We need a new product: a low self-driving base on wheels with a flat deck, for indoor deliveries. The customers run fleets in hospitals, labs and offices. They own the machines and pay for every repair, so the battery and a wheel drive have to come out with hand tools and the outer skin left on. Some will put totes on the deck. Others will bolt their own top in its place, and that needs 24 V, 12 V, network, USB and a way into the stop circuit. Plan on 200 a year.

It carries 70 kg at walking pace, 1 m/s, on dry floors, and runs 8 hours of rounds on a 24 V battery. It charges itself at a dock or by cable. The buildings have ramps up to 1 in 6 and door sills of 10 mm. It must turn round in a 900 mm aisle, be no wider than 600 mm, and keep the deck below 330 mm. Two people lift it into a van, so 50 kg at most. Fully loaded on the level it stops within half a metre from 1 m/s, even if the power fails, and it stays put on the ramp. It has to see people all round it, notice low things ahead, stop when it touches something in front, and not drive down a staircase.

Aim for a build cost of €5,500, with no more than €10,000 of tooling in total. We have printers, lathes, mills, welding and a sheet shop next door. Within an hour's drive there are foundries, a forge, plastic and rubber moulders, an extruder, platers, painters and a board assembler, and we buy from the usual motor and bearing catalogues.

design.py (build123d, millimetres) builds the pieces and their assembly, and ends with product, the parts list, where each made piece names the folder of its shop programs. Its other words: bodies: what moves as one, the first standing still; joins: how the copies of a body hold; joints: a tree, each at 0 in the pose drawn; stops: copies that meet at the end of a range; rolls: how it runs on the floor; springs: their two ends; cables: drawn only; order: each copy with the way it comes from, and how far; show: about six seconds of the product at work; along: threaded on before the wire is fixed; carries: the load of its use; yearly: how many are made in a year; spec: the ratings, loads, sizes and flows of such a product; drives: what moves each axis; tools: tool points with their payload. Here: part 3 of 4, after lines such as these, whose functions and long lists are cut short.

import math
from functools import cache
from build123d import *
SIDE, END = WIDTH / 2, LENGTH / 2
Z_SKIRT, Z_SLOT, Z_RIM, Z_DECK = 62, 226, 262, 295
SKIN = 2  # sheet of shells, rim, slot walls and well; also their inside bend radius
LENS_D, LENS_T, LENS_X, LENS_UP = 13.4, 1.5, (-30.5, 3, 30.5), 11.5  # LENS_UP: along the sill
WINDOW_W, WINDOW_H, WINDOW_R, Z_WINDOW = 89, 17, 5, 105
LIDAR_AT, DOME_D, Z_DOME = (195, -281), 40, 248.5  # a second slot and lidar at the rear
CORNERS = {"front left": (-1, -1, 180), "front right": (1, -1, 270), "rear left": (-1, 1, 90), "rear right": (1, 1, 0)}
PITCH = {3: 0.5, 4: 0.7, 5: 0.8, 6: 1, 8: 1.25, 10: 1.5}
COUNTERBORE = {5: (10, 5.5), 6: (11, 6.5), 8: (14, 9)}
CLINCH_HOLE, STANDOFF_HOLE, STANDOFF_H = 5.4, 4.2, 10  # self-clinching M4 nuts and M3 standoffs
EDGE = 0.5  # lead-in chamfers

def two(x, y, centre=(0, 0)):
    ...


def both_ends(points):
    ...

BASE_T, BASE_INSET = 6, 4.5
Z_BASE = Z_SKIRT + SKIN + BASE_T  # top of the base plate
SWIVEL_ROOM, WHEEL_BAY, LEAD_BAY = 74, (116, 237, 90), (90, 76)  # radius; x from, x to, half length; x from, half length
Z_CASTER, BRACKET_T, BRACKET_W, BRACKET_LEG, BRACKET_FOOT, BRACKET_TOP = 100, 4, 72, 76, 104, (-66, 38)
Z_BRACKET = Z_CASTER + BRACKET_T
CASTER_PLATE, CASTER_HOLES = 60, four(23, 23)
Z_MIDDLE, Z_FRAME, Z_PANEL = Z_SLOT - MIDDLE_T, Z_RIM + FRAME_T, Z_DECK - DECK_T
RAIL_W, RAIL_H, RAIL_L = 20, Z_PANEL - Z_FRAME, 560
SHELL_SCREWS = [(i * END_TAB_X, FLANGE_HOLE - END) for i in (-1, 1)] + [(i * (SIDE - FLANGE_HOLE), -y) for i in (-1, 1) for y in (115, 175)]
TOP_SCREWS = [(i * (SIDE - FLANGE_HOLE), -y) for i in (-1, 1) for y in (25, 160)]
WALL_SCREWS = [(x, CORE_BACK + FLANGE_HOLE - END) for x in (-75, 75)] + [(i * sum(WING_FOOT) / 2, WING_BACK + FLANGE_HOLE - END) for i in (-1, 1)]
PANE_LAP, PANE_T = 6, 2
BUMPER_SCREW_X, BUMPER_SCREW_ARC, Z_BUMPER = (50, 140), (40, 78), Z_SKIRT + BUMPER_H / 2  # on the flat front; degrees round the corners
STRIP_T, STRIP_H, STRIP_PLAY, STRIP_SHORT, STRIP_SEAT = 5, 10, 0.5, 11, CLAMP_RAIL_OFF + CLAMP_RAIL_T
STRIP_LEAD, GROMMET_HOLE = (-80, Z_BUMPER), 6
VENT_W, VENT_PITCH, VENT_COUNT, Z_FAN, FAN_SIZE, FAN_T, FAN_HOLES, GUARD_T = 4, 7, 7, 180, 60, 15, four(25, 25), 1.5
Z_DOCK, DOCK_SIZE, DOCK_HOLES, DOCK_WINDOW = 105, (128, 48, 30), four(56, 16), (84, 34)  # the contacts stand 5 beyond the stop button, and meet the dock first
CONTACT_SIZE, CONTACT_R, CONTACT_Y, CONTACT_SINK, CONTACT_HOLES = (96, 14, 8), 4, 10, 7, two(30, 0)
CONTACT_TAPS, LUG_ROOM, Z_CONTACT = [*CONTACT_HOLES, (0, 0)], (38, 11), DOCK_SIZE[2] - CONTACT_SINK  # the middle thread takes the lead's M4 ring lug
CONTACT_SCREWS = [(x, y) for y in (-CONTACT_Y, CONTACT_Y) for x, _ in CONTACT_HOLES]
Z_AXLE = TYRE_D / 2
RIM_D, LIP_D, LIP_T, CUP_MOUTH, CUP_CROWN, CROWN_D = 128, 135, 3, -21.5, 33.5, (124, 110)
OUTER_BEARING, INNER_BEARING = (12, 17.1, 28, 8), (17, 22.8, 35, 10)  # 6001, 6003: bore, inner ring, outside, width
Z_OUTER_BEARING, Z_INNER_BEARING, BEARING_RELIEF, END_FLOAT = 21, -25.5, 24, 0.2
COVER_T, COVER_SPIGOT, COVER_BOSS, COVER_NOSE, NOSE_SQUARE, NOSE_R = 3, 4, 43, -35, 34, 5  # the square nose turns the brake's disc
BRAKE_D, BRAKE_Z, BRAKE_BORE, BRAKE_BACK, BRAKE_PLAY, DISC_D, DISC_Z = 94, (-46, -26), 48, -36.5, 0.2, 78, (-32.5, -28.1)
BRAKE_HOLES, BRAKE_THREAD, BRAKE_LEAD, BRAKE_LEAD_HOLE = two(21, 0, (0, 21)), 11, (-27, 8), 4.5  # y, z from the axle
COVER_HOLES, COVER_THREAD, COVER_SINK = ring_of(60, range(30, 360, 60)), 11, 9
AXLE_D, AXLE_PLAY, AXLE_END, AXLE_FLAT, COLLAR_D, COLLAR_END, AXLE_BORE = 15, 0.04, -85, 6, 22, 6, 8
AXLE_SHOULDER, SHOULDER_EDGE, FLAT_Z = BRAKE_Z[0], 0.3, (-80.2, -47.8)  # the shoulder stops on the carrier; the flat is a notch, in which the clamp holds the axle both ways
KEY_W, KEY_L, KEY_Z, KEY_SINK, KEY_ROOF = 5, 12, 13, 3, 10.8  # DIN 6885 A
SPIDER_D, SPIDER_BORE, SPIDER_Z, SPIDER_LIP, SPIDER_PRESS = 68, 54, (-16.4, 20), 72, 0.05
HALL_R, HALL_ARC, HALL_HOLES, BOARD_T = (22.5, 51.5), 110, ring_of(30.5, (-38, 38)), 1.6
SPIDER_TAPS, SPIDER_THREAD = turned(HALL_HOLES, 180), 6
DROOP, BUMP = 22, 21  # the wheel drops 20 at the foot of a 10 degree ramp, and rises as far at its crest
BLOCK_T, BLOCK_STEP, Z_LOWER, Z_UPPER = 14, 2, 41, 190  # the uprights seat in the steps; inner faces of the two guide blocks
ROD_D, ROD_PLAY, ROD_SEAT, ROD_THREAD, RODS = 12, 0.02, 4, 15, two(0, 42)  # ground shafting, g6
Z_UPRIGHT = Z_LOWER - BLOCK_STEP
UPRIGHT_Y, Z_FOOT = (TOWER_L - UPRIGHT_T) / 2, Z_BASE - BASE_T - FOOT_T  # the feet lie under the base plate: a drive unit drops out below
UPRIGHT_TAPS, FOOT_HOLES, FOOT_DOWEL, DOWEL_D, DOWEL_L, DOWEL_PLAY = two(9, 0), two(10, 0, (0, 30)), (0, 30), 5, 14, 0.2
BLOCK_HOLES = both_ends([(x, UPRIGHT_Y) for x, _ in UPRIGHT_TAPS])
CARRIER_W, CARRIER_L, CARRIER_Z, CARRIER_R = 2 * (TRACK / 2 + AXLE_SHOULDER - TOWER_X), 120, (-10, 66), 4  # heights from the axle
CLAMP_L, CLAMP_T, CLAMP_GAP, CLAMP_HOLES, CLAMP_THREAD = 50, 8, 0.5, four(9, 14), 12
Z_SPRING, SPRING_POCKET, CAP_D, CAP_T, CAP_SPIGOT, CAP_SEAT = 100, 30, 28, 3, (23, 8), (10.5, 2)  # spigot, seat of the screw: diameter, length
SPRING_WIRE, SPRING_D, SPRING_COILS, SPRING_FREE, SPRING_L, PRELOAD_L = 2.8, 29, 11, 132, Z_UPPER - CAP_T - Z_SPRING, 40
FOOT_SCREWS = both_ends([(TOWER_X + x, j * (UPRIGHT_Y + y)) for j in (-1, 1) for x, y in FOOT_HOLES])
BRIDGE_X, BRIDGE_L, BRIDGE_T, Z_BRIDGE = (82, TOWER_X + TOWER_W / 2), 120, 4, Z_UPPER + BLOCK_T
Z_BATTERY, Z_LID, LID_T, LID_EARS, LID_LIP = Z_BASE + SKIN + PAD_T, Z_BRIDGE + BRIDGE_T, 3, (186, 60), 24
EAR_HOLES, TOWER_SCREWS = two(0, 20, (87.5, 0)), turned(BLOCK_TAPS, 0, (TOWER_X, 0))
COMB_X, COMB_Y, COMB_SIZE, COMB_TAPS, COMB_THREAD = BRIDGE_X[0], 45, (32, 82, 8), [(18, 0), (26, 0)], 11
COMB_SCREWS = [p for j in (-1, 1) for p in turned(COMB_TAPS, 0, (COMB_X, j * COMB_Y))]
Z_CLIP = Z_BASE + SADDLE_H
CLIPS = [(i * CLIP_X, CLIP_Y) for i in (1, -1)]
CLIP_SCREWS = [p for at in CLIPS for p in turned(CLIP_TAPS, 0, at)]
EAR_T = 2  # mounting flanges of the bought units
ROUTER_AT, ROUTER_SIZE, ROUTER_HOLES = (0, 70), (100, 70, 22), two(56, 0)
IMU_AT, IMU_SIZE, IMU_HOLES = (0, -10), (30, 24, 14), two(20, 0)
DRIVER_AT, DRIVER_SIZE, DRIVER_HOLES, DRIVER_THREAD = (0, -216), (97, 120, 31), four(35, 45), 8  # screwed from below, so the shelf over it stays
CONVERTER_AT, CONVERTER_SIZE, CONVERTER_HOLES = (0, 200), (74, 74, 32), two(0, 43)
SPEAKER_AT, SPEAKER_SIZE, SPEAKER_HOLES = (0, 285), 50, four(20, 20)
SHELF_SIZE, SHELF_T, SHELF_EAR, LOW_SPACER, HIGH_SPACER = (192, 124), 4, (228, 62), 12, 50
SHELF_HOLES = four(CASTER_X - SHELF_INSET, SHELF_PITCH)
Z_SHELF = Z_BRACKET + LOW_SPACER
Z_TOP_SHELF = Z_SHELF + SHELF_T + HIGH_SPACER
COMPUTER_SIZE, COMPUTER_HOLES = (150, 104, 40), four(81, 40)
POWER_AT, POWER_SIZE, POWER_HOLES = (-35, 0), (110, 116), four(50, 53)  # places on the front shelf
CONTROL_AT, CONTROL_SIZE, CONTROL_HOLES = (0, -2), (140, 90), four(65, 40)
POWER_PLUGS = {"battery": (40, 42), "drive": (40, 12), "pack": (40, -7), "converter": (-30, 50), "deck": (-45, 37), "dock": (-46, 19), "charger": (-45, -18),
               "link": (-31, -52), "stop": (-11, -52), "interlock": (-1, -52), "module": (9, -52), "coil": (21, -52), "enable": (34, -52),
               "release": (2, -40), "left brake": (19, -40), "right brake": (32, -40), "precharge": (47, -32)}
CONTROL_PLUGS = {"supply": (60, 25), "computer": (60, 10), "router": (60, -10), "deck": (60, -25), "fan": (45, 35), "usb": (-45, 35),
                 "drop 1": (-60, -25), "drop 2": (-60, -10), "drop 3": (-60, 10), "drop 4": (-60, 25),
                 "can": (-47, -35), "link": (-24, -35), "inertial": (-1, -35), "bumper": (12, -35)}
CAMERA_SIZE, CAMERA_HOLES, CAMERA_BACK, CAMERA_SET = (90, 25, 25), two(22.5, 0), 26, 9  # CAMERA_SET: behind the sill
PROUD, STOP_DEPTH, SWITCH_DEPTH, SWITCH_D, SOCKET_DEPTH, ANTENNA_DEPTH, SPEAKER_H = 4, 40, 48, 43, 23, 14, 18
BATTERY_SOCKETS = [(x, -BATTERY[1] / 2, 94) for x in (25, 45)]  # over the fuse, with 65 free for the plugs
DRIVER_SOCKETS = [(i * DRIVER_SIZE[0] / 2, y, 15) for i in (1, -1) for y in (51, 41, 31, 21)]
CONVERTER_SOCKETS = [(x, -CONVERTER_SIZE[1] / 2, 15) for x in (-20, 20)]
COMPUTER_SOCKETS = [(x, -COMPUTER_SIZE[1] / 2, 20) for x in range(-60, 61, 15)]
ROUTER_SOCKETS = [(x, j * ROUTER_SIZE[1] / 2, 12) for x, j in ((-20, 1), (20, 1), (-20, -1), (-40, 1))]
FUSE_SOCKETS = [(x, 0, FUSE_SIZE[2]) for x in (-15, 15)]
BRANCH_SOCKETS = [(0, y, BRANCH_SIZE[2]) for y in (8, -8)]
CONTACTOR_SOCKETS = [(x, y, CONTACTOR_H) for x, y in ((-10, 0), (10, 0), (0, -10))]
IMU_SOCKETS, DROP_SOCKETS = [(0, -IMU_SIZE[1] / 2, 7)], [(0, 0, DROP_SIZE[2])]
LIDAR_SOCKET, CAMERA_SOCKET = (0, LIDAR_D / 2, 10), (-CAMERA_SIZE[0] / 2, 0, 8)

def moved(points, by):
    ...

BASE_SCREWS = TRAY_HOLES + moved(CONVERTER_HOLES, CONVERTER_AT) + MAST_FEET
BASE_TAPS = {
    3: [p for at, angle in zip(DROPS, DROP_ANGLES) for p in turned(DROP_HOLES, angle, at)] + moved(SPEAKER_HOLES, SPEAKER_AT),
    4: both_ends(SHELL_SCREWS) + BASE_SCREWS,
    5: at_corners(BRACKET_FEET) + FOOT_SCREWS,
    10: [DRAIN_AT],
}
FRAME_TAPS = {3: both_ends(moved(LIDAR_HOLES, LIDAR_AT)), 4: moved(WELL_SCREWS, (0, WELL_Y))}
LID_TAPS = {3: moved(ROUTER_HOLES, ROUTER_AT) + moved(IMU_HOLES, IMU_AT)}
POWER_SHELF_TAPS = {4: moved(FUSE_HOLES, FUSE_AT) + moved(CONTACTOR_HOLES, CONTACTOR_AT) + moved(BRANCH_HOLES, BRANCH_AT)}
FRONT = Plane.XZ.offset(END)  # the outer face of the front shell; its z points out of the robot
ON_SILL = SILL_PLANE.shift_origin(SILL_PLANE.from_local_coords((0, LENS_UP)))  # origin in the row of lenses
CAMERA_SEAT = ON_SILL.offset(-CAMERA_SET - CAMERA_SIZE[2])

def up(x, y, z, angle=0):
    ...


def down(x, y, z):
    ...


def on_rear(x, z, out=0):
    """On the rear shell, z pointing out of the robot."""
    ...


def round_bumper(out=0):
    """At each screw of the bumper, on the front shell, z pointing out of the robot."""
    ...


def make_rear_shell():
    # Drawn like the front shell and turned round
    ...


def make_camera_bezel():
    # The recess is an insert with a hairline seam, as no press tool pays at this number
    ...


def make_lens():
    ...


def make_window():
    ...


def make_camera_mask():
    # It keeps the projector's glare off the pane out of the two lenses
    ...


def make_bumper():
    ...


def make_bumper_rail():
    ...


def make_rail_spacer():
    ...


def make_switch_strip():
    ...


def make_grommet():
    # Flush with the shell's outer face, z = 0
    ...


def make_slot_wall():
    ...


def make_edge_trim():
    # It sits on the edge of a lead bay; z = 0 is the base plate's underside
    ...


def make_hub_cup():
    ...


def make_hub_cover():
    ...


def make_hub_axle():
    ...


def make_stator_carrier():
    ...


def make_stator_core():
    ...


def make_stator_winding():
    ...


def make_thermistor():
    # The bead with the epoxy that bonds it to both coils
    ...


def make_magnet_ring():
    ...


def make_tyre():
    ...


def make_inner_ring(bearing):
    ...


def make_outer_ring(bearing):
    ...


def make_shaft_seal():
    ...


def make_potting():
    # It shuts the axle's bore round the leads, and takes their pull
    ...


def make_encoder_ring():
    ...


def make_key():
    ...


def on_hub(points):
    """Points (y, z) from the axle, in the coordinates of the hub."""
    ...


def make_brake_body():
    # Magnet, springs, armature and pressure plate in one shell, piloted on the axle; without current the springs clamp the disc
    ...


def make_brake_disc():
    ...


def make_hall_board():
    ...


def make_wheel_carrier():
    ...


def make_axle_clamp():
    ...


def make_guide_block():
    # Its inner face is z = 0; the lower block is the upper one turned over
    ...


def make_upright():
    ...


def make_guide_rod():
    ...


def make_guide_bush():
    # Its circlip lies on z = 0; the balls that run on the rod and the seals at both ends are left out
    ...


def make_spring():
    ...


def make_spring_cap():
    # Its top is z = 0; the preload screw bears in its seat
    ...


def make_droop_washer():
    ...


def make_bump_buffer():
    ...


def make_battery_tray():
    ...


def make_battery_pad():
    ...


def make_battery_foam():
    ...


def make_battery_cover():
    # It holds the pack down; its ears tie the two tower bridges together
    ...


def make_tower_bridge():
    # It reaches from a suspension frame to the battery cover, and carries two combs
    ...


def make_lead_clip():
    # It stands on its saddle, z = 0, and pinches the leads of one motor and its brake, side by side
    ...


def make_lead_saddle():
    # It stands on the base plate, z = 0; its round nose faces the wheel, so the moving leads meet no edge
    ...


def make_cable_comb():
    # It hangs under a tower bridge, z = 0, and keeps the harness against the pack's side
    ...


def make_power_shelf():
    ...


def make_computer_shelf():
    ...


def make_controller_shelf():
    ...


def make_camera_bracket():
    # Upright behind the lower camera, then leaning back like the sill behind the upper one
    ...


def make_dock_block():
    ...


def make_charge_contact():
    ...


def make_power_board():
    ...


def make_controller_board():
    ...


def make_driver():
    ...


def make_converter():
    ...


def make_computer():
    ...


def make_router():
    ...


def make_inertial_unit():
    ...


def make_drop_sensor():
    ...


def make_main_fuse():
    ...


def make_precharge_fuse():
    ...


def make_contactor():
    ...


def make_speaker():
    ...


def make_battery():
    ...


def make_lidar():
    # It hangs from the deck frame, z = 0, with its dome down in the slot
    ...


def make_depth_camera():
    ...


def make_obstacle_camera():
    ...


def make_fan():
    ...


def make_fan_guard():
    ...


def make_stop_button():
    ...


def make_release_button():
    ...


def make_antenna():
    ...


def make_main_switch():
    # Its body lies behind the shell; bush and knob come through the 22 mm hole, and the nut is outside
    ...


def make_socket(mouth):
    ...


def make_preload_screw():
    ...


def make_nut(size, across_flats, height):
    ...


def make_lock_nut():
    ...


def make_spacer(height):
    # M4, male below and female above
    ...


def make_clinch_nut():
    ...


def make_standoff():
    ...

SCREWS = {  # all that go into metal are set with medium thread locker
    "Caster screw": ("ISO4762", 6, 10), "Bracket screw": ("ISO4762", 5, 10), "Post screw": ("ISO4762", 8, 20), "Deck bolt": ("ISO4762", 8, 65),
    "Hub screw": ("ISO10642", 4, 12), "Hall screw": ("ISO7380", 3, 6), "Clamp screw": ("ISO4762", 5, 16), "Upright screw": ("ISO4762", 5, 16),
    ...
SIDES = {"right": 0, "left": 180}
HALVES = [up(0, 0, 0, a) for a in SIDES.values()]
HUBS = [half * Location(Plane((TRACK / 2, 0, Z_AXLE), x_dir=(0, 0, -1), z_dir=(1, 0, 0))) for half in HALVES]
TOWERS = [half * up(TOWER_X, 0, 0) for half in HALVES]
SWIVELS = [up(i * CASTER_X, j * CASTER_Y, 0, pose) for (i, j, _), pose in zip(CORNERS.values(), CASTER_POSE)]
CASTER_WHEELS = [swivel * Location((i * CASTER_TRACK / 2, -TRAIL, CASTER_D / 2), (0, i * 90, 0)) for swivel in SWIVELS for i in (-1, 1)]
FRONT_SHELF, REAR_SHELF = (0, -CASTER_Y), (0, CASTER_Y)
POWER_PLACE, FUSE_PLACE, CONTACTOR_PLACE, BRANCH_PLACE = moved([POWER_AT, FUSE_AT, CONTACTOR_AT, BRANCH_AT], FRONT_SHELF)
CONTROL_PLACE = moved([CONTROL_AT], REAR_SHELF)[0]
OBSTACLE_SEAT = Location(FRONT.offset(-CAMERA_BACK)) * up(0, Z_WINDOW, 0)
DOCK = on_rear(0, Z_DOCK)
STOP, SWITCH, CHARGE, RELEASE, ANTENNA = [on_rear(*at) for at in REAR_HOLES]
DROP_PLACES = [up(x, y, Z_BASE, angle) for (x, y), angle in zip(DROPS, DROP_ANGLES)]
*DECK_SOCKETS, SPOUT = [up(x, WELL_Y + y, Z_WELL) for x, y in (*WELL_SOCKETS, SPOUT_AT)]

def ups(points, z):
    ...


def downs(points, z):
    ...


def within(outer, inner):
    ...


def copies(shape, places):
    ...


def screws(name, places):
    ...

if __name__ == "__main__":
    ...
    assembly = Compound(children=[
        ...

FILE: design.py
        HALVES[1] * make_rear_shell(),  # Rear shell-1
        *screws("Shell screw", downs(both_ends(SHELL_SCREWS), Z_SKIRT)),  # Shell screw
        *copies(make_clinch_nut(), downs(both_ends(TOP_SCREWS), Z_RIM - SKIN)),  # Clinch nut
        *copies(make_spacer(RAIL_H), ups(both_ends(TOP_SCREWS), Z_FRAME)),  # Edge spacer
        *copies(make_slot_wall(), within(HALVES, [up(0, 0, Z_SLOT)])),  # Slot wall
        *screws("Wall screw", ups(both_ends(WALL_SCREWS), Z_SLOT + SKIN)),  # Wall screw
        HALVES[0] * make_camera_bezel(),  # Camera bezel-1
        *copies(make_lens(), within([Location(ON_SILL)], [up(x, 0, -LENS_T) for x in LENS_X])),  # Lens
        Location(FRONT) * up(0, Z_WINDOW, -SKIN - PANE_T) * make_window(),  # Window-1
        Location(FRONT) * down(0, Z_WINDOW, -SKIN - PANE_T) * make_camera_mask(),  # Camera mask-1
        up(0, 0, Z_SKIRT) * make_bumper(),  # Bumper-1
        HALVES[0] * make_bumper_rail(),  # Bumper rail-1
        *copies(make_rail_spacer(), round_bumper()),  # Rail spacer
        *screws("Bumper screw", within(round_bumper(-SKIN), [down(0, 0, 0)])),  # Bumper screw
        up(0, 0, Z_BUMPER - STRIP_H / 2) * make_switch_strip(),  # Switch strip-1
        Location(FRONT) * up(*STRIP_LEAD, 0) * make_grommet(),  # Grommet-1
        STOP * make_stop_button(),  # Stop button-1
        SWITCH * make_main_switch(),  # Main switch-1
        CHARGE * make_socket((11, 6)),  # Charge socket-1
        RELEASE * make_release_button(),  # Release button-1
        ANTENNA * make_antenna(),  # Antenna-1
        *copies(make_nut(22, 27, 4), within([STOP, CHARGE, RELEASE, ANTENNA, *DECK_SOCKETS], [down(0, 0, -SKIN)]) + [SWITCH]),  # Panel nut
        on_rear(0, Z_FAN) * down(0, 0, -SKIN) * make_fan(),  # Fan-1
        on_rear(0, Z_FAN) * down(0, 0, -SKIN - FAN_T) * make_fan_guard(),  # Fan guard-1
        *screws("Fan screw", within([on_rear(0, Z_FAN)], ups(FAN_HOLES, 0))),  # Fan screw
        *copies(make_lock_nut(), within([on_rear(0, Z_FAN)], downs(FAN_HOLES, -SKIN - FAN_T - GUARD_T))),  # Fan nut
        DOCK * make_dock_block(),  # Dock block-1
        *copies(make_charge_contact(), within([DOCK], ups(two(0, CONTACT_Y), Z_CONTACT))),  # Charge contact
        *screws("Contact screw", within([DOCK], downs(CONTACT_SCREWS, 0))),  # Contact screw
        *screws("Dock screw", within([DOCK], downs(DOCK_HOLES, -SKIN))),  # Dock screw
        *screws("Lug screw", within([DOCK], downs(two(0, CONTACT_Y), Z_CONTACT))),  # Lug screw

        *copies(make_hub_axle(), HUBS),  # Hub axle
        *copies(make_potting(), within(HUBS, [up(0, 0, AXLE_END)])),  # Potting
        *copies(make_key(), within(HUBS, [up(INNER_BEARING[0] / 2 - KEY_SINK, 0, KEY_Z)])),  # Key
        *copies(make_stator_carrier(), HUBS),  # Stator carrier
        *copies(make_stator_core(), HUBS),  # Stator core
        *copies(make_stator_winding(), HUBS),  # Stator winding
        *copies(make_thermistor(), HUBS),  # Thermistor
        *copies(make_hall_board(), within(HUBS, [Location((0, 0, SPIDER_Z[0]), (0, 180, 0))])),  # Hall board
        *screws("Hall screw", within(HUBS, downs(SPIDER_TAPS, SPIDER_Z[0] - BOARD_T))),  # Hall screw
        *copies(make_inner_ring(OUTER_BEARING), within(HUBS, [up(0, 0, Z_OUTER_BEARING)])),  # Cup bearing inner
        *copies(make_outer_ring(OUTER_BEARING), within(HUBS, [up(0, 0, Z_OUTER_BEARING)])),  # Cup bearing outer
        *copies(make_inner_ring(INNER_BEARING), within(HUBS, [up(0, 0, Z_INNER_BEARING)])),  # Cover bearing inner
        *copies(make_outer_ring(INNER_BEARING), within(HUBS, [up(0, 0, Z_INNER_BEARING)])),  # Cover bearing outer
        *copies(make_hub_cup(), HUBS),  # Hub cup
        *copies(make_magnet_ring(), HUBS),  # Magnet ring
        *copies(make_tyre(), HUBS),  # Tyre
        *copies(make_hub_cover(), HUBS),  # Hub cover
        *copies(make_shaft_seal(), within(HUBS, [up(0, 0, COVER_NOSE + EDGE)])),  # Shaft seal
        *copies(make_encoder_ring(), within(HUBS, [up(0, 0, CUP_MOUTH)])),  # Encoder ring
        *screws("Hub screw", within(HUBS, downs(COVER_HOLES, CUP_MOUTH - COVER_T))),  # Hub screw
        *copies(make_brake_body(), HUBS),  # Brake body
        *copies(make_brake_disc(), HUBS),  # Brake disc
        *screws("Brake screw", within(HUBS, downs(on_hub(BRAKE_HOLES), AXLE_SHOULDER - CARRIER_W))),  # Brake screw

        *copies(make_wheel_carrier(), within(TOWERS, [up(0, 0, Z_AXLE)])),  # Wheel carrier
        *copies(make_axle_clamp(), within(TOWERS, [down(0, 0, Z_AXLE - AXLE_FLAT)])),  # Axle clamp
        *screws("Clamp screw", within(TOWERS, downs(CLAMP_HOLES, Z_AXLE - AXLE_FLAT - CLAMP_T))),  # Clamp screw
        *copies(make_guide_bush(), within(TOWERS, ups(RODS, Z_AXLE + CARRIER_Z[1]) + downs(RODS, Z_AXLE + CARRIER_Z[0]))),  # Guide bush
        *copies(make_guide_block(), within(TOWERS, [down(0, 0, Z_LOWER), up(0, 0, Z_UPPER)])),  # Guide block
        *copies(make_upright(), within(TOWERS, [half * up(0, UPRIGHT_Y, Z_UPRIGHT) for half in HALVES])),  # Upright
        *screws("Upright screw", within(TOWERS, within([down(0, 0, Z_LOWER), up(0, 0, Z_UPPER)], ups(BLOCK_HOLES, BLOCK_T - COUNTERBORE[5][1])))),  # Upright screw
        *copies(make_guide_rod(), within(TOWERS, ups(RODS, Z_LOWER - ROD_SEAT))),  # Guide rod
        *screws("Rod screw", within(TOWERS, within([down(0, 0, Z_LOWER), up(0, 0, Z_UPPER)], ups(RODS, BLOCK_T - COUNTERBORE[6][1])))),  # Rod screw
        *copies(make_spring(), within(TOWERS, [up(0, 0, Z_SPRING)])),  # Spring

        *copies(make_spring_cap(), within(TOWERS, [up(0, 0, Z_UPPER)])),  # Spring cap
        *copies(make_preload_screw(), within(TOWERS, [up(0, 0, Z_UPPER - CAP_SEAT[1] + PRELOAD_L)])),  # Preload screw
        *copies(make_nut(10, 16, 5), within(TOWERS, [up(0, 0, Z_LID)])),  # Preload nut
        *copies(make_droop_washer(), within(TOWERS, ups(RODS, Z_LOWER))),  # Droop washer
        *copies(make_bump_buffer(), within(TOWERS, downs(RODS, Z_UPPER))),  # Bump buffer
        *screws("Foot screw", downs(FOOT_SCREWS, Z_FOOT)),  # Foot screw
        *copies(make_edge_trim(), within(HALVES, [up(WHEEL_BAY[0], 0, Z_BASE - BASE_T)])),  # Edge trim
        *copies(make_lead_saddle(), ups(CLIPS, Z_BASE)),  # Lead saddle
        *copies(make_lead_clip(), ups(CLIPS, Z_CLIP)),  # Lead clip
        *screws("Clip screw", downs(CLIP_SCREWS, Z_BASE - BASE_T)),  # Clip screw

        up(0, 0, Z_BASE) * make_battery_tray(),  # Battery tray-1
        up(0, 0, Z_BASE + SKIN) * make_battery_pad(),  # Battery pad-1
        up(0, 0, Z_BATTERY) * make_battery(),  # Battery-1
        down(0, 0, Z_LID) * make_battery_foam(),  # Battery foam-1
        up(0, 0, Z_LID) * make_battery_cover(),  # Battery cover-1
        *screws("Cover screw", ups(both_ends(EAR_HOLES), Z_LID + LID_T)),  # Cover screw
        *copies(make_tower_bridge(), within(HALVES, [up(0, 0, Z_BRIDGE)])),  # Tower bridge
        *copies(make_cable_comb(), within(HALVES, [up(COMB_X, j * COMB_Y, Z_BRIDGE) for j in (-1, 1)])),  # Cable comb
        *screws("Bridge screw", ups(both_ends(COMB_SCREWS) + both_ends(TOWER_SCREWS), Z_LID)),  # Bridge screw
        up(*DRIVER_AT, Z_BASE) * make_driver(),  # Motor driver-1
        *screws("Driver screw", downs(moved(DRIVER_HOLES, DRIVER_AT), Z_BASE - BASE_T)),  # Driver screw
        up(*CONVERTER_AT, Z_BASE) * make_converter(),  # Converter-1
        HALVES[0] * make_camera_bracket(),  # Camera bracket-1
        *screws("Base screw", ups(BASE_SCREWS, Z_BASE + EAR_T)),  # Base screw
        Location(CAMERA_SEAT) * make_depth_camera(),  # Depth camera-1
        OBSTACLE_SEAT * make_obstacle_camera(),  # Obstacle camera-1
        *screws("Camera screw", within([Location(CAMERA_SEAT), OBSTACLE_SEAT], downs(CAMERA_HOLES, -SKIN))),  # Camera screw
        *copies(make_drop_sensor(), DROP_PLACES),  # Drop sensor
        up(*SPEAKER_AT, Z_BASE) * make_speaker(),  # Speaker-1
        *screws("Sensor screw", ups(BASE_TAPS[3], Z_BASE + EAR_T)),  # Sensor screw
        up(*ROUTER_AT, Z_LID + LID_T) * make_router(),  # Router-1
        up(*IMU_AT, Z_LID + LID_T) * make_inertial_unit(),  # Inertial unit-1
        *copies(make_lidar(), within(HALVES, [up(*LIDAR_AT, Z_FRAME)])),  # Lidar
        *screws("Small screw", ups(LID_TAPS[3], Z_LID + LID_T + EAR_T) + ups(FRAME_TAPS[3], Z_FRAME + EAR_T)),  # Small screw
        *copies(make_spacer(LOW_SPACER), ups(moved(SHELF_HOLES, FRONT_SHELF) + moved(SHELF_HOLES, REAR_SHELF), Z_BRACKET)),  # Low spacer
        *copies(make_spacer(HIGH_SPACER), ups(moved(SHELF_HOLES, REAR_SHELF), Z_SHELF + SHELF_T)),  # High spacer
        up(*FRONT_SHELF, Z_SHELF) * make_power_shelf(),  # Power shelf-1
        up(*REAR_SHELF, Z_SHELF) * make_computer_shelf(),  # Computer shelf-1
        up(*REAR_SHELF, Z_TOP_SHELF) * make_controller_shelf(),  # Controller shelf-1
        *screws("Shelf screw", ups(moved(SHELF_HOLES, FRONT_SHELF), Z_SHELF + SHELF_T) + ups(moved(SHELF_HOLES, REAR_SHELF), Z_TOP_SHELF + SHELF_T)),  # Shelf screw
        up(*FUSE_PLACE, Z_SHELF + SHELF_T) * make_main_fuse(),  # Main fuse-1
        up(*CONTACTOR_PLACE, Z_SHELF + SHELF_T) * make_contactor(),  # Contactor-1
        up(*BRANCH_PLACE, Z_SHELF + SHELF_T) * make_precharge_fuse(),  # Precharge fuse-1
        up(*REAR_SHELF, Z_SHELF + SHELF_T) * make_computer(),  # Computer-1
        *screws("Unit screw", ups(moved(POWER_SHELF_TAPS[4], FRONT_SHELF) + moved(COMPUTER_HOLES, REAR_SHELF), Z_SHELF + SHELF_T + EAR_T)),  # Unit screw
        *copies(make_standoff(), ups(moved(POWER_HOLES, POWER_PLACE), Z_SHELF) + ups(moved(CONTROL_HOLES, CONTROL_PLACE), Z_TOP_SHELF)),  # Standoff
        up(*POWER_PLACE, Z_SHELF + STANDOFF_H) * make_power_board(),  # Power board-1
        up(*CONTROL_PLACE, Z_TOP_SHELF + STANDOFF_H) * make_controller_board(),  # Controller board-1
        *screws("Board screw", ups(moved(POWER_HOLES, POWER_PLACE), Z_SHELF + STANDOFF_H + BOARD_T) + ups(moved(CONTROL_HOLES, CONTROL_PLACE), Z_TOP_SHELF + STANDOFF_H + BOARD_T)),  # Board screw
    ])


# ---------------------------------------------------------------- product
def n(name, first, last=None):
    """Names of the copies first to last."""
    return [f"{name}-{k}" for k in range(first, (last or first) + 1)]


def share(name, k, each=1):
    """The copies that belong to unit k, where each unit has the same number."""
    return n(name, k * each + 1, (k + 1) * each)


def made(name, material, finish, **more):
    return {name: {"folder": name.lower().replace(" ", "_"), "material": material, "finish": finish, **more}}


def bought(name, sold_as, finish, material, grams, *threads):
    return {name: {"bought": sold_as, "finish": finish, "material": material, "grams": grams, **({"threads": list(threads)} if threads else {})}}


def thread(male, size, start, end, at=(0, 0)):
    return {"male": male, "d": size, "pitch": PITCH.get(size, 1), "from": [*at, start], "to": [*at, end]}


def spacer(name, height):
    return bought(name, f"hex spacer M4x{height:g}, male and female", "nickel", "brass", round(0.3 * height + 1), thread(True, 4, 0, -8), thread(False, 4, height, height - 9))


def put(names, way=None, travel=None, **more):
    return {"put": names, **({"from": list(way), "travel": travel} if way else {}), **more}


def group(name, *steps):
    return {"group": name, "steps": list(steps)}


def spot(place, *point):
    return list((place * Location(point or (0, 0, 0))).position)


def heading(place, *way):
    return [round(b - a, 6) for a, b in zip(spot(place), spot(place, *way))]


SHEET, PLATE, SECTION, STEEL = "aluminium 5052-H32", "aluminium 6061-T6", "aluminium 6063-T6", "mild steel S235"
WHITE, BLACK, GREY = "#ececec paint", "black paint", "#626262 paint"
PANEL_THREAD = thread(True, 22, 0, -12)
CASTER = "twin-wheel swivel caster 75 mm, 80 kg, with tapped plate"
BRAKE = "spring-applied disc brake 12 N m, 94 x 20, released by 24 V 11 W"
MOTOR = "frameless outer-rotor brushless motor 24 V 250 W, 27 slots, 30 poles, N35SH magnets"
pieces = {
    **made("Base plate", PLATE, "black anodised aluminium"), **made("Caster bracket", "structural steel S355", "zinc steel"),
    **made("Post", PLATE, "aluminium"), **made("Deck support", PLATE, "aluminium"), **made("Deck rail", PLATE, "aluminium"),
    **made("Middle plate", SHEET, BLACK), **made("Slot wall", SHEET, BLACK), **made("Deck frame", PLATE, WHITE), **made("Deck rim", SHEET, WHITE),
    **made("Deck panel", SHEET, GREY), **made("Well", SHEET, GREY), **made("Front shell", SHEET, WHITE), **made("Rear shell", SHEET, WHITE),
    **made("Camera bezel", "PA12", WHITE), **made("Lens", "acrylic", "#262626 plastic"), **made("Window", "acrylic", "#050505 plastic"),
    **made("Bumper", "rubber EPDM", "black rubber"), **made("Dock block", "acetal (POM)", "black plastic"), **made("Charge contact", "brass C360", "nickel"),
    **made("Hub cup", PLATE, "aluminium"), **made("Hub cover", PLATE, "black anodised aluminium"), **made("Hub axle", "alloy steel 42CrMo4", "blackened steel"),
    **made("Stator carrier", PLATE, "aluminium"), **made("Hall board", "FR4", "green plastic"),
    **made("Wheel carrier", PLATE, "aluminium"), **made("Axle clamp", "structural steel S355", "zinc steel"), **made("Guide block", PLATE, "aluminium"),
    **made("Upright", PLATE, "aluminium"), **made("Guide rod", "hardened shaft steel", "steel"), **made("Spring cap", PLATE, "aluminium"),
    **made("Spring", "spring steel", "blackened steel"), **made("Droop washer", "rubber NBR", "black rubber"),
    **made("Battery tray", SHEET, "aluminium"), **made("Battery pad", "rubber EPDM", "black rubber"), **made("Battery foam", "foam", "dark grey foam"),
    **made("Battery cover", SHEET, "aluminium"), **made("Camera bracket", SHEET, "aluminium"), **made("Power shelf", SHEET, "aluminium"),
    **made("Computer shelf", SHEET, "aluminium"), **made("Controller shelf", SHEET, "aluminium"),
    **made("Tower bridge", SHEET, "aluminium"), **made("Cable comb", "acetal (POM)", "black plastic"), **made("Lead clip", "acetal (POM)", "black plastic"),
    **made("Lead saddle", "PA12", "grey plastic"), **made("Camera mask", "foam", "black foam"),
    **made("Bumper rail", STEEL, "zinc steel"), **made("Panel lug", SECTION, GREY), **made("Well ear", SHEET, GREY), **made("Drain spout", PLATE, GREY),
    **made("Power board", "FR4", "green plastic"), **made("Controller board", "FR4", "green plastic"),
    **bought("Caster plate", CASTER, "blackened steel", "steel", 270, *[thread(False, 6, Z_CASTER, Z_CASTER - 6, p) for p in CASTER_HOLES]),
    **bought("Caster fork", CASTER, "#202020 plastic", "PA6-GF30", 160), **bought("Caster wheel", CASTER, "#242424 plastic", "PA6", 65),
    **bought("Stator core", MOTOR, "steel", "steel", 510), **bought("Stator winding", MOTOR, "copper", "copper", 440), **bought("Magnet ring", MOTOR, "nickel", "steel", 410),
    **bought("Brake body", BRAKE, "blackened steel", "steel", 610, *[thread(False, 5, BRAKE_Z[0], BRAKE_Z[0] + BRAKE_THREAD, p) for p in on_hub(BRAKE_HOLES)]),
    **bought("Brake disc", BRAKE, "#4a4238 plastic", "bakelite", 35),
    **bought("Guide bush", "sealed linear ball bushing LM12UU, 12 x 21 x 30, greased, with circlip", "steel", "steel", 42),
    **bought("Tyre", "solid rubber tyre 168 x 45 for a 6.5 inch hub", "black rubber", "rubber", 430),
    **bought("Shaft seal", "lip seal 17x25x4 NBR", "black rubber", "rubber NBR", 2),
    **bought("Potting", "RTV silicone, poured", "grey rubber", "silicone rubber", 0.4), **bought("Grommet", "sleeve grommet for a 6 mm hole", "black rubber", "rubber EPDM", 0.2),
    **bought("Edge trim", "rubber edge channel for 6 mm plate, cut to length", "black rubber", "rubber EPDM", 9),
    **bought("Rail spacer", "self-clinching standoff M3 x 4, tapped through, for a 5.4 hole", "zinc steel", "steel", 0.5, thread(False, 3, 0, STRIP_SEAT)),
    **bought("Drain hose", "silicone hose 8 x 11, cut to length", "light grey rubber", "silicone rubber", 22),
    **bought("Hose clip", "spring band hose clip 11 mm", "zinc steel", "spring steel", 2),
    **bought("Hose tail", "hose tail M10 for an 8 mm hose", "nickel", "brass", 12, thread(True, 10, 0, -BASE_T - 2)),
    **bought("Thermistor", "NTC thermistor 10k, glass bead on PTFE leads, to 200 C", "black plastic", "epoxy", 0.3),
    **bought("Encoder ring", "magnetic encoder ring 84 mm, 60 pole pairs of 4 mm", "blackened steel", "steel", 22),
    **bought("Key", "DIN 6885 A parallel key 5x5x12", "steel", "steel", 2),
    **bought("Bump buffer", "hollow rubber buffer 24 x 12 x 14", "black rubber", "rubber", 6),
    **bought("Battery", "lithium-ion battery pack 24 V 40 Ah with protection board and thermistor", "#24487c plastic", "ABS", 8000),
    **bought("Motor driver", "two-channel hub servo driver 24 V, 15 A a channel, 30 A peak, CAN, enable and forward-limit inputs", "black anodised aluminium", "aluminium", 430,
             *[thread(False, 4, 0, DRIVER_THREAD, p) for p in DRIVER_HOLES]),
    **bought("Converter", "DC-DC converter 24 V to 12 V 10 A", "aluminium", "aluminium", 280),
    **bought("Computer", "fanless computer 12 V 15 W with speaker output", "dark grey paint", "aluminium", 700),
    **bought("Router", "Wi-Fi router 12 V 3 W", "light grey plastic", "ABS", 140),
    **bought("Antenna", "Wi-Fi puck antenna 2.4 and 5 GHz for a 22 mm hole", "black plastic", "ABS", 40, PANEL_THREAD),
    **bought("Inertial unit", "inertial sensor 5 V, six axes, serial", "red paint", "aluminium", 22),
    **bought("Drop sensor", "infrared drop sensor 5 V", "black plastic", "ABS", 8),
    **bought("Lidar", "dome lidar sensor 5 V 2 W, 360 degrees, USB", "#0c0c0c plastic", "PC", 150),
    **bought("Depth camera", "active infrared depth camera 5 V 2 W, USB", "dark grey paint", "aluminium", 75, *[thread(False, 3, 0, 6, p) for p in CAMERA_HOLES]),
    **bought("Obstacle camera", "active infrared stereo camera with 850 nm dot projector, 5 V 2 W, USB", "dark grey paint", "aluminium", 55, *[thread(False, 3, 0, 6, p) for p in CAMERA_HOLES]),
    **bought("Main fuse", "MIDI fuse 40 A in its holder", "black plastic", "PA6", 50),
    **bought("Precharge fuse", "mini blade fuse 1 A in its holder", "black plastic", "PA6", 12),
    **bought("Contactor", "DC contactor 50 A, coil 24 V", "black plastic", "PA6", 130),
    **bought("Speaker", "speaker 50 mm, 4 ohm 3 W", "blackened steel", "steel", 45),
    **bought("Fan", "fan 60x15, 12 V 1.5 W", "black plastic", "PBT", 35), **bought("Fan guard", "wire finger guard 60 mm", "nickel", "steel", 8),
    **bought("Switch strip", "pressure switch strip 10 x 5, normally open, with end resistor", "yellow plastic", "rubber", 45),
    **bought("Stop button", "emergency stop switch 22 mm, latching, normally closed, 24 V 3 A", "red plastic", "PA6", 45, PANEL_THREAD),
    **bought("Release button", "push button switch 22 mm, momentary, two poles normally open, 24 V 3 A", "blue plastic", "PA6", 35, PANEL_THREAD),
    **bought("Main switch", "rotary cam switch for a 22 mm hole, 32 V 40 A", "black plastic", "PA6", 110, thread(True, 22, -SKIN, 6)),
    **bought("Charge socket", "keyed panel socket 22 mm, 29.4 V 10 A, with a contact that the plug opens", "black plastic", "PA6", 20, PANEL_THREAD),
    **bought("12 V socket", "keyed panel socket 22 mm, 12 V 3 A, sealed, capped", "black plastic", "PA6", 20, PANEL_THREAD),
    **bought("24 V socket", "keyed panel socket 22 mm, 24 V 5 A, sealed, capped, with two loop pins that are bridged while it is empty", "black plastic", "PA6", 20, PANEL_THREAD),
    **bought("LAN socket", "RJ45 panel socket 22 mm, sealed, capped", "black plastic", "PA6", 18, PANEL_THREAD),
    **bought("USB socket", "USB-A panel socket 22 mm, sealed, capped", "black plastic", "PA6", 18, PANEL_THREAD),
    **bought("Panel nut", "panel nut M22x1", "nickel", "brass", 7, thread(False, 22, 0, 4)),
    **spacer("Low spacer", LOW_SPACER), **spacer("High spacer", HIGH_SPACER), **spacer("Edge spacer", RAIL_H),
    **{f"{seat} bearing {ring}": {"bought": f"BEARING {number}"} for seat, number in (("Cup", 6001), ("Cover", 6003)) for ring in ("inner", "outer")},
    "Dowel": {"bought": f"ISO2338 {DOWEL_D}x{DOWEL_L}"}, "Clinch nut": {"bought": "CLINCH M4"}, "Standoff": {"bought": f"STANDOFF M3x{STANDOFF_H}"}, "Fan nut": {"bought": "ISO10511 M4"},
    "Post washer": {"bought": "ISO7089 M8"}, "Preload screw": {"bought": f"ISO4017 M10x{PRELOAD_L}"}, "Preload nut": {"bought": "ISO4035 M10"},
    **{name: {"bought": f"{standard} M{size}x{length}"} for name, (standard, size, length) in SCREWS.items()},
}

UP, DOWN, FORE, AFT, LEFT, RIGHT = (0, 0, 1), (0, 0, -1), (0, -1, 0), (0, 1, 0), (-1, 0, 0), (1, 0, 0)
bodies, joins, joints, stops, springs, drives, wheels, order = {"frame": ["Base plate-1"]}, [], [], [], [], [], [], []

for k, (side, hub, tower) in enumerate(zip(SIDES, HUBS, TOWERS)):
    def one(name):
        return f"{name}-{k + 1}"

    slider, wheel = f"{side} carrier", f"{side} wheel"
    outward, inward = heading(hub, 0, 0, 1), heading(hub, 0, 0, -1)
    (lower, upper), bushes = share("Guide block", k, 2), share("Guide bush", k, 4)
    bodies[slider] = [*map(one, ("Wheel carrier", "Axle clamp", "Hub axle", "Potting", "Key", "Stator carrier", "Stator core", "Stator winding", "Thermistor", "Hall board")),
                      one("Cup bearing inner"), one("Cover bearing inner"), one("Brake body"), *share("Brake screw", k, 2), *share("Clamp screw", k, 4), *bushes, *share("Hall screw", k, 2)]
    bodies[wheel] = [*map(one, ("Hub cup", "Hub cover", "Tyre", "Magnet ring", "Shaft seal", "Encoder ring", "Cup bearing outer", "Cover bearing outer", "Brake disc")), *share("Hub screw", k, 6)]
    joins += [[one(a), one(b), how] for a, b, how in (
        ("Stator carrier", "Hub axle", "press"), ("Stator core", "Stator carrier", "glue"), ("Thermistor", "Stator winding", "glue"),
        ("Cup bearing outer", "Hub cup", "press"), ("Cover bearing outer", "Hub cover", "press"), ("Shaft seal", "Hub cover", "press"),
        ("Magnet ring", "Hub cup", "glue"), ("Encoder ring", "Hub cover", "glue"), ("Potting", "Hub axle", "glue"),
        ("Tyre", "Hub cup", "glue"))]  # the tyre is stretched onto its seat as well as bonded
    joins += [[bush, one("Wheel carrier"), "glue"] for bush in bushes]  # retaining compound
    joins += [[washer, lower, "glue"] for washer in share("Droop washer", k, 2)] + [[buffer, upper, "glue"] for buffer in share("Bump buffer", k, 2)]
    joints += [{"name": f"{side} suspension", "type": "slide", "on": "frame", "moves": slider, "at": spot(tower, 0, 0, Z_AXLE), "axis": list(UP), "range": [-DROOP, BUMP]},
               {"name": wheel, "type": "hinge", "on": slider, "moves": wheel, "at": spot(hub), "axis": [1, 0, 0]}]
    stops += [{"joint": f"{side} suspension", "at": -DROOP, "between": [bushes[2], share("Droop washer", k, 2)[0]]},
              {"joint": f"{side} suspension", "at": BUMP, "between": [bushes[0], share("Bump buffer", k, 2)[0]]}]
    springs.append({"copy": one("Spring"), "from": [slider, spot(tower, 0, 0, Z_SPRING)], "to": ["frame", spot(tower, 0, 0, Z_SPRING + SPRING_L)]})
    # Direct drive; 900 degrees a second is 1.3 m/s. With 70 kg the rated torque climbs 4 degrees without end, and a ramp of 10 degrees takes 8.9 N m for some
    # seconds; the driver cuts the current back when the thermistor in the winding reads 120 C. Standing on that ramp takes 8.4 N m, which the brake holds without current.
    # The casters are rigid, so goods add no grip. The tyres bear 373 N on the bare base, and 468 N under an upper module of 15 kg or more; with 70 kg in all,
    # the ramp takes a friction of 0.57 or 0.46, and a stop in 0.4 m takes 0.66 or 0.53. The 75 mm casters then take a square sill of 10 mm rolling, at 0.3 m/s, not from rest
    drives.append({"joint": wheel, "by": [one("Stator core"), one("Magnet ring")], "rated": 3.9, "peak": 13.2, "speed": 900, "brake": True})
    wheels.append([wheel, one("Tyre")])
    order += [
        group(f"{side} stator",
              put([one("Hub axle")]), put([one("Key")], DOWN, 20), put([one("Stator carrier")], outward, 60),
              put([one("Stator core"), one("Stator winding")], inward, 120), put([one("Thermistor")], inward, 80),
              put([one("Hall board")], inward, 80), put(share("Hall screw", k, 2), inward, 80),
              put([one("Potting")], in_place="poured")),
        group(f"{side} cover",
              put([one("Hub cover")]), put([one("Cover bearing inner"), one("Cover bearing outer")], outward, 25),
              put([one("Shaft seal")], inward, 15), put([one("Encoder ring")], outward, 15)),
        group(f"{side} hub",
              put([one("Hub cup")]), put([one("Cup bearing inner"), one("Cup bearing outer")], inward, 60), put([one("Magnet ring")], inward, 50),
              put([one("Tyre")], inward, 55), put([f"@{side} stator"], inward, 70), put([f"@{side} cover"], inward, 80), put(share("Hub screw", k, 6), inward, 80)),
        group(slider,
              put([one("Wheel carrier")]), put(bushes[:2], UP, 40), put(bushes[2:], DOWN, 40),
              put([one("Brake body"), one("Brake disc")], outward, 20), put(share("Brake screw", k, 2), inward, 60), put([f"@{side} hub"], outward, 70),
              put([one("Axle clamp")], DOWN, 90), put(share("Clamp screw", k, 4), DOWN, 100)),
        group(f"{side} top block", put([upper]), put(share("Bump buffer", k, 2), DOWN, 20)),
        group(f"{side} drive",
              put([lower]), put(share("Upright", k, 2), UP, 20), put(share("Guide rod", k, 2), UP, 160),
              put(share("Upright screw", 2 * k, 4) + share("Rod screw", 2 * k, 2), DOWN, 30), put(share("Droop washer", k, 2), UP, 160),
              put([f"@{slider}"], UP, 200), put([one("Spring")], UP, 100), put([one("Spring cap")], UP, 20), put([f"@{side} top block"], UP, 60),
              put(share("Upright screw", 2 * k + 1, 4) + share("Rod screw", 2 * k + 1, 2), UP, 30)),
        group(f"{side} bridge", put([one("Tower bridge")]), put(share("Cable comb", k, 2), DOWN, 30), put(share("Bridge screw", k, 4), UP, 30)),
    ]

for k, (corner, swivel) in enumerate(zip(CORNERS, SWIVELS)):
    fork = f"{corner} fork"
    bodies[fork] = share("Caster fork", k)
    joints.append({"name": f"{corner} swivel", "type": "hinge", "on": "frame", "moves": fork, "at": spot(swivel, 0, 0, Z_CASTER - 14), "axis": list(UP)})
    for letter, name, place in zip("AB", share("Caster wheel", k, 2), CASTER_WHEELS[2 * k:]):
        bodies[f"{corner} wheel {letter}"] = [name]
        joints.append({"name": f"{corner} roll {letter}", "type": "hinge", "on": fork, "moves": f"{corner} wheel {letter}", "at": spot(place), "axis": heading(swivel, 1, 0, 0)})
        wheels.append([f"{corner} roll {letter}", name])
    order.append(group(f"{corner} leg",
                       put(share("Caster bracket", k)),
                       put(share("Caster plate", k) + share("Caster fork", k) + share("Caster wheel", k, 2), DOWN, 50), put(share("Caster screw", k, 4), UP, 20)))

joins += [[dowel, "Base plate-1", "press"] for dowel in n("Dowel", 1, 4)]
joins += [[nut, shell, "press"] for k, shell in enumerate(("Front shell-1", "Rear shell-1")) for nut in share("Clinch nut", k, 4)]
joins += [[standoff, plate, "press"] for k, plate in enumerate(("Power shelf-1", "Controller shelf-1")) for standoff in share("Standoff", k, 4)]
joins += [["Deck rim-1", "Deck frame-1", "weld"], *[[lug, "Deck panel-1", "weld"] for lug in n("Panel lug", 1, 2)]]  # TIG stitches on the hidden side
joins += [[name, "Well-1", "weld"] for name in (*n("Well ear", 1, 2), "Drain spout-1")]
joins += [["Camera bezel-1", "Front shell-1", "glue"], ["Window-1", "Front shell-1", "glue"], ["Switch strip-1", "Bumper rail-1", "glue"]]  # on primer and a thin tape, which has no thickness here
joins += [["Grommet-1", "Front shell-1", "press"], ["Camera mask-1", "Window-1", "glue"]]
joins += [[standoff, "Bumper rail-1", "press"] for standoff in n("Rail spacer", 1, 8)]
joins += [[trim, "Base plate-1", "glue"] for trim in n("Edge trim", 1, 2)]
joins += [["Drain hose-1", end, "press"] for end in ("Drain spout-1", "Hose tail-1")] + [[clip, "Drain hose-1", "clamp"] for clip in n("Hose clip", 1, 2)]
joins += [[lens, "Camera bezel-1", "glue"] for lens in n("Lens", 1, 3)]
joins += [["Battery pad-1", "Battery tray-1", "glue"], ["Battery foam-1", "Battery cover-1", "glue"]]

SILL_OUT = list(ON_SILL.z_dir)
order += [
    group("cameras", put(["Camera bracket-1"]), put(["Depth camera-1"], SILL_OUT, 30), put(["Obstacle camera-1"], FORE, 40),
          put(n("Camera screw", 1, 2), [-v for v in SILL_OUT], 40), put(n("Camera screw", 3, 4), AFT, 40)),
    group("power shelf", put(["Power shelf-1"]), put(n("Standoff", 1, 4), DOWN, 15), put(["Power board-1", "Main fuse-1", "Contactor-1", "Precharge fuse-1"], UP, 20),
          put(n("Board screw", 1, 4) + n("Unit screw", 1, 6), UP, 60)),
    group("controller shelf", put(["Controller shelf-1"]), put(n("Standoff", 5, 8), DOWN, 15), put(["Controller board-1"], UP, 20), put(n("Board screw", 5, 8), UP, 20)),
    group("battery cover", put(["Battery cover-1"]), put(["Battery foam-1"], DOWN, 30), put(["Router-1", "Inertial unit-1"], UP, 20), put(n("Small screw", 1, 4), UP, 30)),
    group("bezel", put(["Camera bezel-1"]), put(n("Lens", 1, 3), SILL_OUT, 30)),
    group("bumper", put(["Bumper rail-1"]), *[put(share("Rail spacer", k), heading(seat, 0, 0, 1), 20) for k, seat in enumerate(round_bumper())],
          put(["Switch strip-1"], FORE, 110), put(["Bumper-1"], in_place="opened")),  # its lips are spread over the rail
    group("front shell", put(["Front shell-1"]), put(n("Clinch nut", 1, 4), path=[[0, 0, -20], [0, 360, 0]]), put(["@bezel"], AFT, 360), put(["Window-1", "Grommet-1"], AFT, 360),
          put(["Camera mask-1"], AFT, 360), put(["@bumper"], FORE, 120), *[put(share("Bumper screw", k), path=[heading(seat, 0, 0, -30), [0, 0, 220]]) for k, seat in enumerate(round_bumper())]),
    group("dock", put(["Dock block-1"]), put(n("Charge contact", 1, 2), AFT, 20), put(n("Contact screw", 1, 4) + n("Lug screw", 1, 2), FORE, 40)),
    group("rear shell", put(["Rear shell-1"]), put(n("Clinch nut", 5, 8), path=[[0, 0, -20], [0, -360, 0]]), put(["@dock"], AFT, 20), put(n("Dock screw", 1, 4), FORE, 360),
          put(["Stop button-1", "Charge socket-1", "Release button-1", "Antenna-1"], AFT, 80), put(n("Panel nut", 1, 4), FORE, 360),
          put(["Main switch-1"], FORE, 380), put(n("Panel nut", 9), AFT, 40),
          put(["Fan-1"], FORE, 360), put(["Fan guard-1"], FORE, 360), put(n("Fan screw", 1, 4), AFT, 50), put(n("Fan nut", 1, 4), FORE, 360)),
    group("deck frame", put(["Deck frame-1"]), put(["Deck rim-1"], UP, 20), put(n("Lidar", 1, 2), UP, 80), put(n("Small screw", 5, 8), UP, 50)),
    # The posts are drawn up in the middle plate's holes on the bench; the finished frame is then set on the caster brackets, wherever these stand
    group("top frame", put(["Middle plate-1"]), put(n("Post", 1, 4), DOWN, 20), put(n("Deck support", 1, 4), UP, 30), put(n("Slot wall", 1, 2), UP, 50), put(n("Wall screw", 1, 8), UP, 50),
          put(["@deck frame"], UP, 50), put(n("Deck rail", 1, 2), UP, 40), put(n("Deck bolt", 1, 4), UP, 90)),
    group("well", put(["Well-1"]), put(n("Well ear", 1, 2), UP, 40), put(["Drain spout-1"], DOWN, 20),
          put(["12 V socket-1", "24 V socket-1", "LAN socket-1", "USB socket-1"], UP, 80), put(n("Panel nut", 5, 8), DOWN, 40)),
    group("deck", put(["Deck panel-1"]), put(n("Panel lug", 1, 2), DOWN, 20)),
    put(["Base plate-1"]), put(n("Dowel", 1, 4), DOWN, 20), put(["Hose tail-1"], UP, 40),
    *[put(share("Edge trim", k), path=[heading(half, 35, 0, 0), [0, 0, 50]]) for k, half in enumerate(HALVES)],
    put([f"@{corner} leg" for corner in CORNERS], UP, 120), put(n("Bracket screw", 1, 16), UP, 180),
    put(["Battery tray-1", "Motor driver-1", "Converter-1", "Speaker-1", "@cameras", *n("Drop sensor", 1, 4)], UP, 180),
    put(n("Base screw", 1, 8) + n("Sensor screw", 1, 12), UP, 180), put(n("Driver screw", 1, 4), DOWN, 90), put(["Battery pad-1"], UP, 180),
    put([f"@{side} drive" for side in SIDES], DOWN, 220), put(n("Lead saddle", 1, 2), UP, 180), put(n("Lead clip", 1, 2), UP, 180),
    put(n("Foot screw", 1, 8) + n("Clip screw", 1, 4), DOWN, 90),
    put([f"@{side} bridge" for side in SIDES], UP, 120), put(n("Bridge screw", 9, 12) + n("Preload nut", 1, 2), UP, 60), put(n("Preload screw", 1, 2), UP, 60),
    put(n("Low spacer", 1, 8), UP, 180), put(["@power shelf", "Computer shelf-1"], UP, 150), put(["Computer-1"], UP, 150),
    put(n("Unit screw", 7, 10) + n("High spacer", 1, 4), UP, 150), put(["@controller shelf"], UP, 100), put(n("Shelf screw", 1, 8), UP, 150),
    put(["@top frame"], UP, 160), put(n("Post washer", 1, 4), DOWN, 110), put(n("Post screw", 1, 4), DOWN, 130),
    # Shells, battery, well and deck go on last, and come off without touching the frame
    put(["@front shell"], FORE, 380), put(["@rear shell"], AFT, 380), put(n("Shell screw", 1, 12), DOWN, 20), put(n("Edge spacer", 1, 8), UP, 50),
    put(["Battery-1"], UP, 230), put(["@battery cover"], UP, 140), put(n("Cover screw", 1, 4), UP, 120), put(["@well"], UP, 80),
    # The hose is clipped to its tail through the side hatch, and to the spout while the well is still lifted
    put(["Drain hose-1"], in_place="threaded"), put(n("Hose clip", 1, 2), in_place="opened"), put(n("Well screw", 1, 4), UP, 60),
    put(["@deck"], UP, 80), put(n("Panel screw", 1, 2), path=[[0, 20, 0], [0, 0, 40]]), put(n("Panel screw", 3, 4), AFT, 50),
]

# ---------------------------------------------------------------- harness
def mouths(place, sockets, way):
    return [spot(place, *(Vector(socket) + Vector(way) * PROUD)) for socket in sockets]


def power_plug(name, pole=0):
    return (*moved([POWER_PLUGS[name]], (POWER_PLACE[0] + pole, POWER_PLACE[1]))[0], Z_SHELF + STANDOFF_H + BOARD_T)


def control_plug(name):
    return (*moved([CONTROL_PLUGS[name]], CONTROL_PLACE)[0], Z_TOP_SHELF + STANDOFF_H + BOARD_T)


XT60, XT30 = 3.6, 2.5  # half the pitch of the plugs' poles
BATTERY_POLES = mouths(up(0, 0, Z_BATTERY), BATTERY_SOCKETS, FORE)
FUSE_STUDS = mouths(up(*FUSE_PLACE, Z_SHELF + SHELF_T), FUSE_SOCKETS, UP)
CONTACTOR_STUDS = mouths(up(*CONTACTOR_PLACE, Z_SHELF + SHELF_T), CONTACTOR_SOCKETS, UP)
BRANCH_STUDS = mouths(up(*BRANCH_PLACE, Z_SHELF + SHELF_T), BRANCH_SOCKETS, UP)
DRIVER_PORTS = [mouths(up(*DRIVER_AT, Z_BASE), [p for p in DRIVER_SOCKETS if p[0] * way[0] > 0], way) for way in (RIGHT, LEFT)]
DRIVER_POLES, (DRIVER_CAN, DRIVER_ENABLE) = DRIVER_PORTS[0][2:], DRIVER_PORTS[1][2:]
CONVERTER_PORTS = mouths(up(*CONVERTER_AT, Z_BASE), CONVERTER_SOCKETS, FORE)
PORTS = mouths(up(*REAR_SHELF, Z_SHELF + SHELF_T), COMPUTER_SOCKETS, FORE)
ROUTER_PORTS = [mouths(up(*ROUTER_AT, Z_LID + LID_T), [p], AFT if p[1] > 0 else FORE)[0] for p in ROUTER_SOCKETS]
IMU_PORT = mouths(up(*IMU_AT, Z_LID + LID_T), IMU_SOCKETS, FORE)[0]
DROP_PORTS = [mouths(place, DROP_SOCKETS, UP)[0] for place in DROP_PLACES]
LIDAR_PORTS = [mouths(half * up(*LIDAR_AT, Z_FRAME), [LIDAR_SOCKET], AFT)[0] for half in HALVES]
CAMERA_PORTS = [mouths(seat, [CAMERA_SOCKET], LEFT)[0] for seat in (Location(CAMERA_SEAT), OBSTACLE_SEAT)]
DECK_PORTS, LOOP_PORT = [spot(place, 0, 0, -SOCKET_DEPTH) for place in DECK_SOCKETS], spot(DECK_SOCKETS[1], -6, 0, -SOCKET_DEPTH)
CHARGE_PORT, INTERLOCK_PORT = [spot(CHARGE, 0, y, -SOCKET_DEPTH) for y in (0, 6)]
STOP_PORT, RELEASE_PORT, ANTENNA_PORT = spot(STOP, 0, 0, -STOP_DEPTH), spot(RELEASE, 0, 0, -STOP_DEPTH), spot(ANTENNA, 0, 0, -ANTENNA_DEPTH)
SWITCH_POLES = [spot(SWITCH, x, 0, -SWITCH_DEPTH) for x in (10, -10)]
DOCK_POLES = [spot(DOCK, 0, y, Z_CONTACT - 2.2) for y in (-CONTACT_Y, CONTACT_Y)]
FAN_PORT, SPEAKER_PORT = spot(on_rear(FAN_SIZE / 2, Z_FAN), 0, 0, -SKIN - FAN_T + 4), (*SPEAKER_AT, Z_BASE + SPEAKER_H)
STRIP_PORT = (STRIP_LEAD[0], -END - STRIP_SEAT, STRIP_LEAD[1])

def bent(body, radius, *corners):
    """Points and directions along a cable that runs through corners, each rounded."""
    corners = [Vector(*c) for c in corners]
    ways = [(b - a).normalized() for a, b in zip(corners, corners[1:])]
    points = [(corners[0], ways[0])]
    for corner, before, after in zip(corners[1:], ways, ways[1:]):
        angle, inward = math.radians(before.get_angle(after)), before.cross(after).cross(before).normalized()
        start, steps = corner - before * radius * math.tan(angle / 2), math.ceil(angle / math.radians(23))
        for a in (angle * k / steps for k in range(steps + 1)):
            points.append((start + (before * math.sin(a) + inward * (1 - math.cos(a))) * radius, before * math.cos(a) + inward * math.sin(a)))
    points.append((corners[-1], ways[-1]))
    return [[body, [round(v, 3) for v in point], [round(v, 4) for v in way]] for point, way in points]


HARNESS = [  # diameter, colour, and the corners from terminal to terminal; those to battery, shells and well lie in bows that let these come off
    # Battery rail
    (5, "red", BATTERY_POLES[1], (45, -188, 170), (45, -188, 210), (45, -225, 210), (45, -225, 142), (40, -205, 141), spot(up(*FUSE_STUDS[0]), 0, -5, -1)),
    (5, "black", BATTERY_POLES[0], (25, -188, 170), (25, -188, 207), (-24, -208, 207), (1.4, -190, 165), power_plug("battery", -XT60)),
    (5, "red", FUSE_STUDS[1], (70, -185, 155), (70, -160, 180), (90, -140, 180), (90, 125, 180), (200, 125, 180), (200, 265, 180), (135, 265, 180), SWITCH_POLES[1]),
    (5, "red", SWITCH_POLES[0], (115, 255, 180), (190, 255, 180), (190, 135, 174), (85, 135, 174), (85, -205, 174), (45, -205, 162), (8.6, -190, 162), power_plug("battery", XT60)),
    (5, "red", power_plug("drive", XT60), (8.6, -220, 190), (50, -250, 190), CONTACTOR_STUDS[0]),
    (5, "red", CONTACTOR_STUDS[1], (70, -250, 190), (70, -160, 190), (120, -160, 190), (120, -160, 115), (80, -160, 115), (80, -195, 85), DRIVER_POLES[1]),
    (5, "black", power_plug("drive", -XT60), (1.4, -220, 150), (21, -205, 152), (94, -212, 152), (94, -155, 152), (74, -155, 108), (74, -185, 85), DRIVER_POLES[0]),
    # Precharge and read-back: heavy as far as their own fuse
    (4, "red", spot(up(*CONTACTOR_STUDS[1]), 3.5, 2, -1), (89, -242, 165), BRANCH_STUDS[0]),
    (2.5, "red", BRANCH_STUDS[1], (89, -258, 150), (80, -282, 150), (30, -282, 150), (12, -264, 150), power_plug("precharge")),
    # Charging
    (4, "red", power_plug("pack", XT30), (7.5, -239, 144), (36, -232, 141), (70, -218, 141), spot(up(*FUSE_STUDS[1]), 0, -5, -1)),
    (4.5, "black", CHARGE_PORT, (125, 280, 140), (195, 280, 140), (195, 130, 140), (85, 130, 140), (85, -145, 140),
     (-20, -145, 140), (-60, -160, 165), (-60, -250, 165), (-80, -250, 150), power_plug("charger")),
    (3, "red", DOCK_POLES[1], (0, 320, 115), (165, 320, 115), (205, 280, 135), (205, 130, 135), (85, 130, 135), (85, -140, 135),
     (-46, -140, 135), (-73, -150, 156), (-73, -213, 156), power_plug("dock", XT30)),
    (3, "black", DOCK_POLES[0], (0, 325, 95), (165, 325, 110), (205, 280, 130), (205, 130, 130), (85, 130, 130), (85, -135, 130),
     (-55, -135, 130), (-78, -150, 159), (-78, -213, 159), power_plug("dock", -XT30)),
    # Stop circuit
    (3.5, "yellow", STOP_PORT, (-125, 265, 180), (-200, 265, 180), (-200, 120, 165), (-85, 120, 165), (-85, -284, 165), (-46, -284, 165), power_plug("stop")),
    (3.5, "yellow", RELEASE_PORT, (-125, 275, 130), (-195, 275, 130), (-195, 112, 165), (-90, 112, 165), (-90, -240, 165), (-90, -272, 152), (-33, -272, 152), power_plug("release")),
    (2.5, "yellow", INTERLOCK_PORT, (125, 285, 146), (200, 285, 146), (200, 125, 146), (90, 125, 146), (90, -110, 146), (130, -150, 146), (130, -284, 196), (-36, -290, 196), (-36, -284, 175), power_plug("interlock")),
    (2.5, "yellow", LOOP_PORT, (14, -175, 214), (-26, -230, 214), (-26, -284, 205), power_plug("module")),
    (3, "yellow", power_plug("coil"), (-14, -284, 185), (60, -260, 185), CONTACTOR_STUDS[2]),
    (2.5, "yellow", DRIVER_ENABLE, (-70, -195, 85), (-70, -300, 85), (-70, -300, 110), (-1, -302, 110), (-1, -302, 140), (-1, -284, 140), power_plug("enable")),
    (4, "grey", power_plug("link"), (-66, -284, 150), (-66, -265, 172), (-85, -240, 170), (-85, 165, 170), (-24, 165, 170), (-24, 165, 210), (-24, 195, 210), control_plug("link")),
    # Fused 24 V and 12 V branches
    (4, "black", power_plug("converter"), (-65, -182, 150), (-85, -160, 150), (-85, -125, 135), (-85, 130, 135), (-20, 130, 135), (-20, 130, 85), CONVERTER_PORTS[0]),
    (4, "black", power_plug("deck"), (-80, -195, 143), (-52, -200, 150), (-30, -205, 185), (-25, -240, 200), (20, -240, 200), (20, -195, 214), (20, -175, 214), DECK_PORTS[1]),
    (4, "black", CONVERTER_PORTS[1], (20, 130, 85), (60, 130, 85), (60, 130, 215), (60, 255, 215), control_plug("supply")),
    (3.5, "black", control_plug("computer"), (60, 240, 210), (60, 155, 210), (60, 155, 140), PORTS[8]),
    (3, "black", control_plug("router"), (60, 220, 205), (20, 220, 223), ROUTER_PORTS[1]),
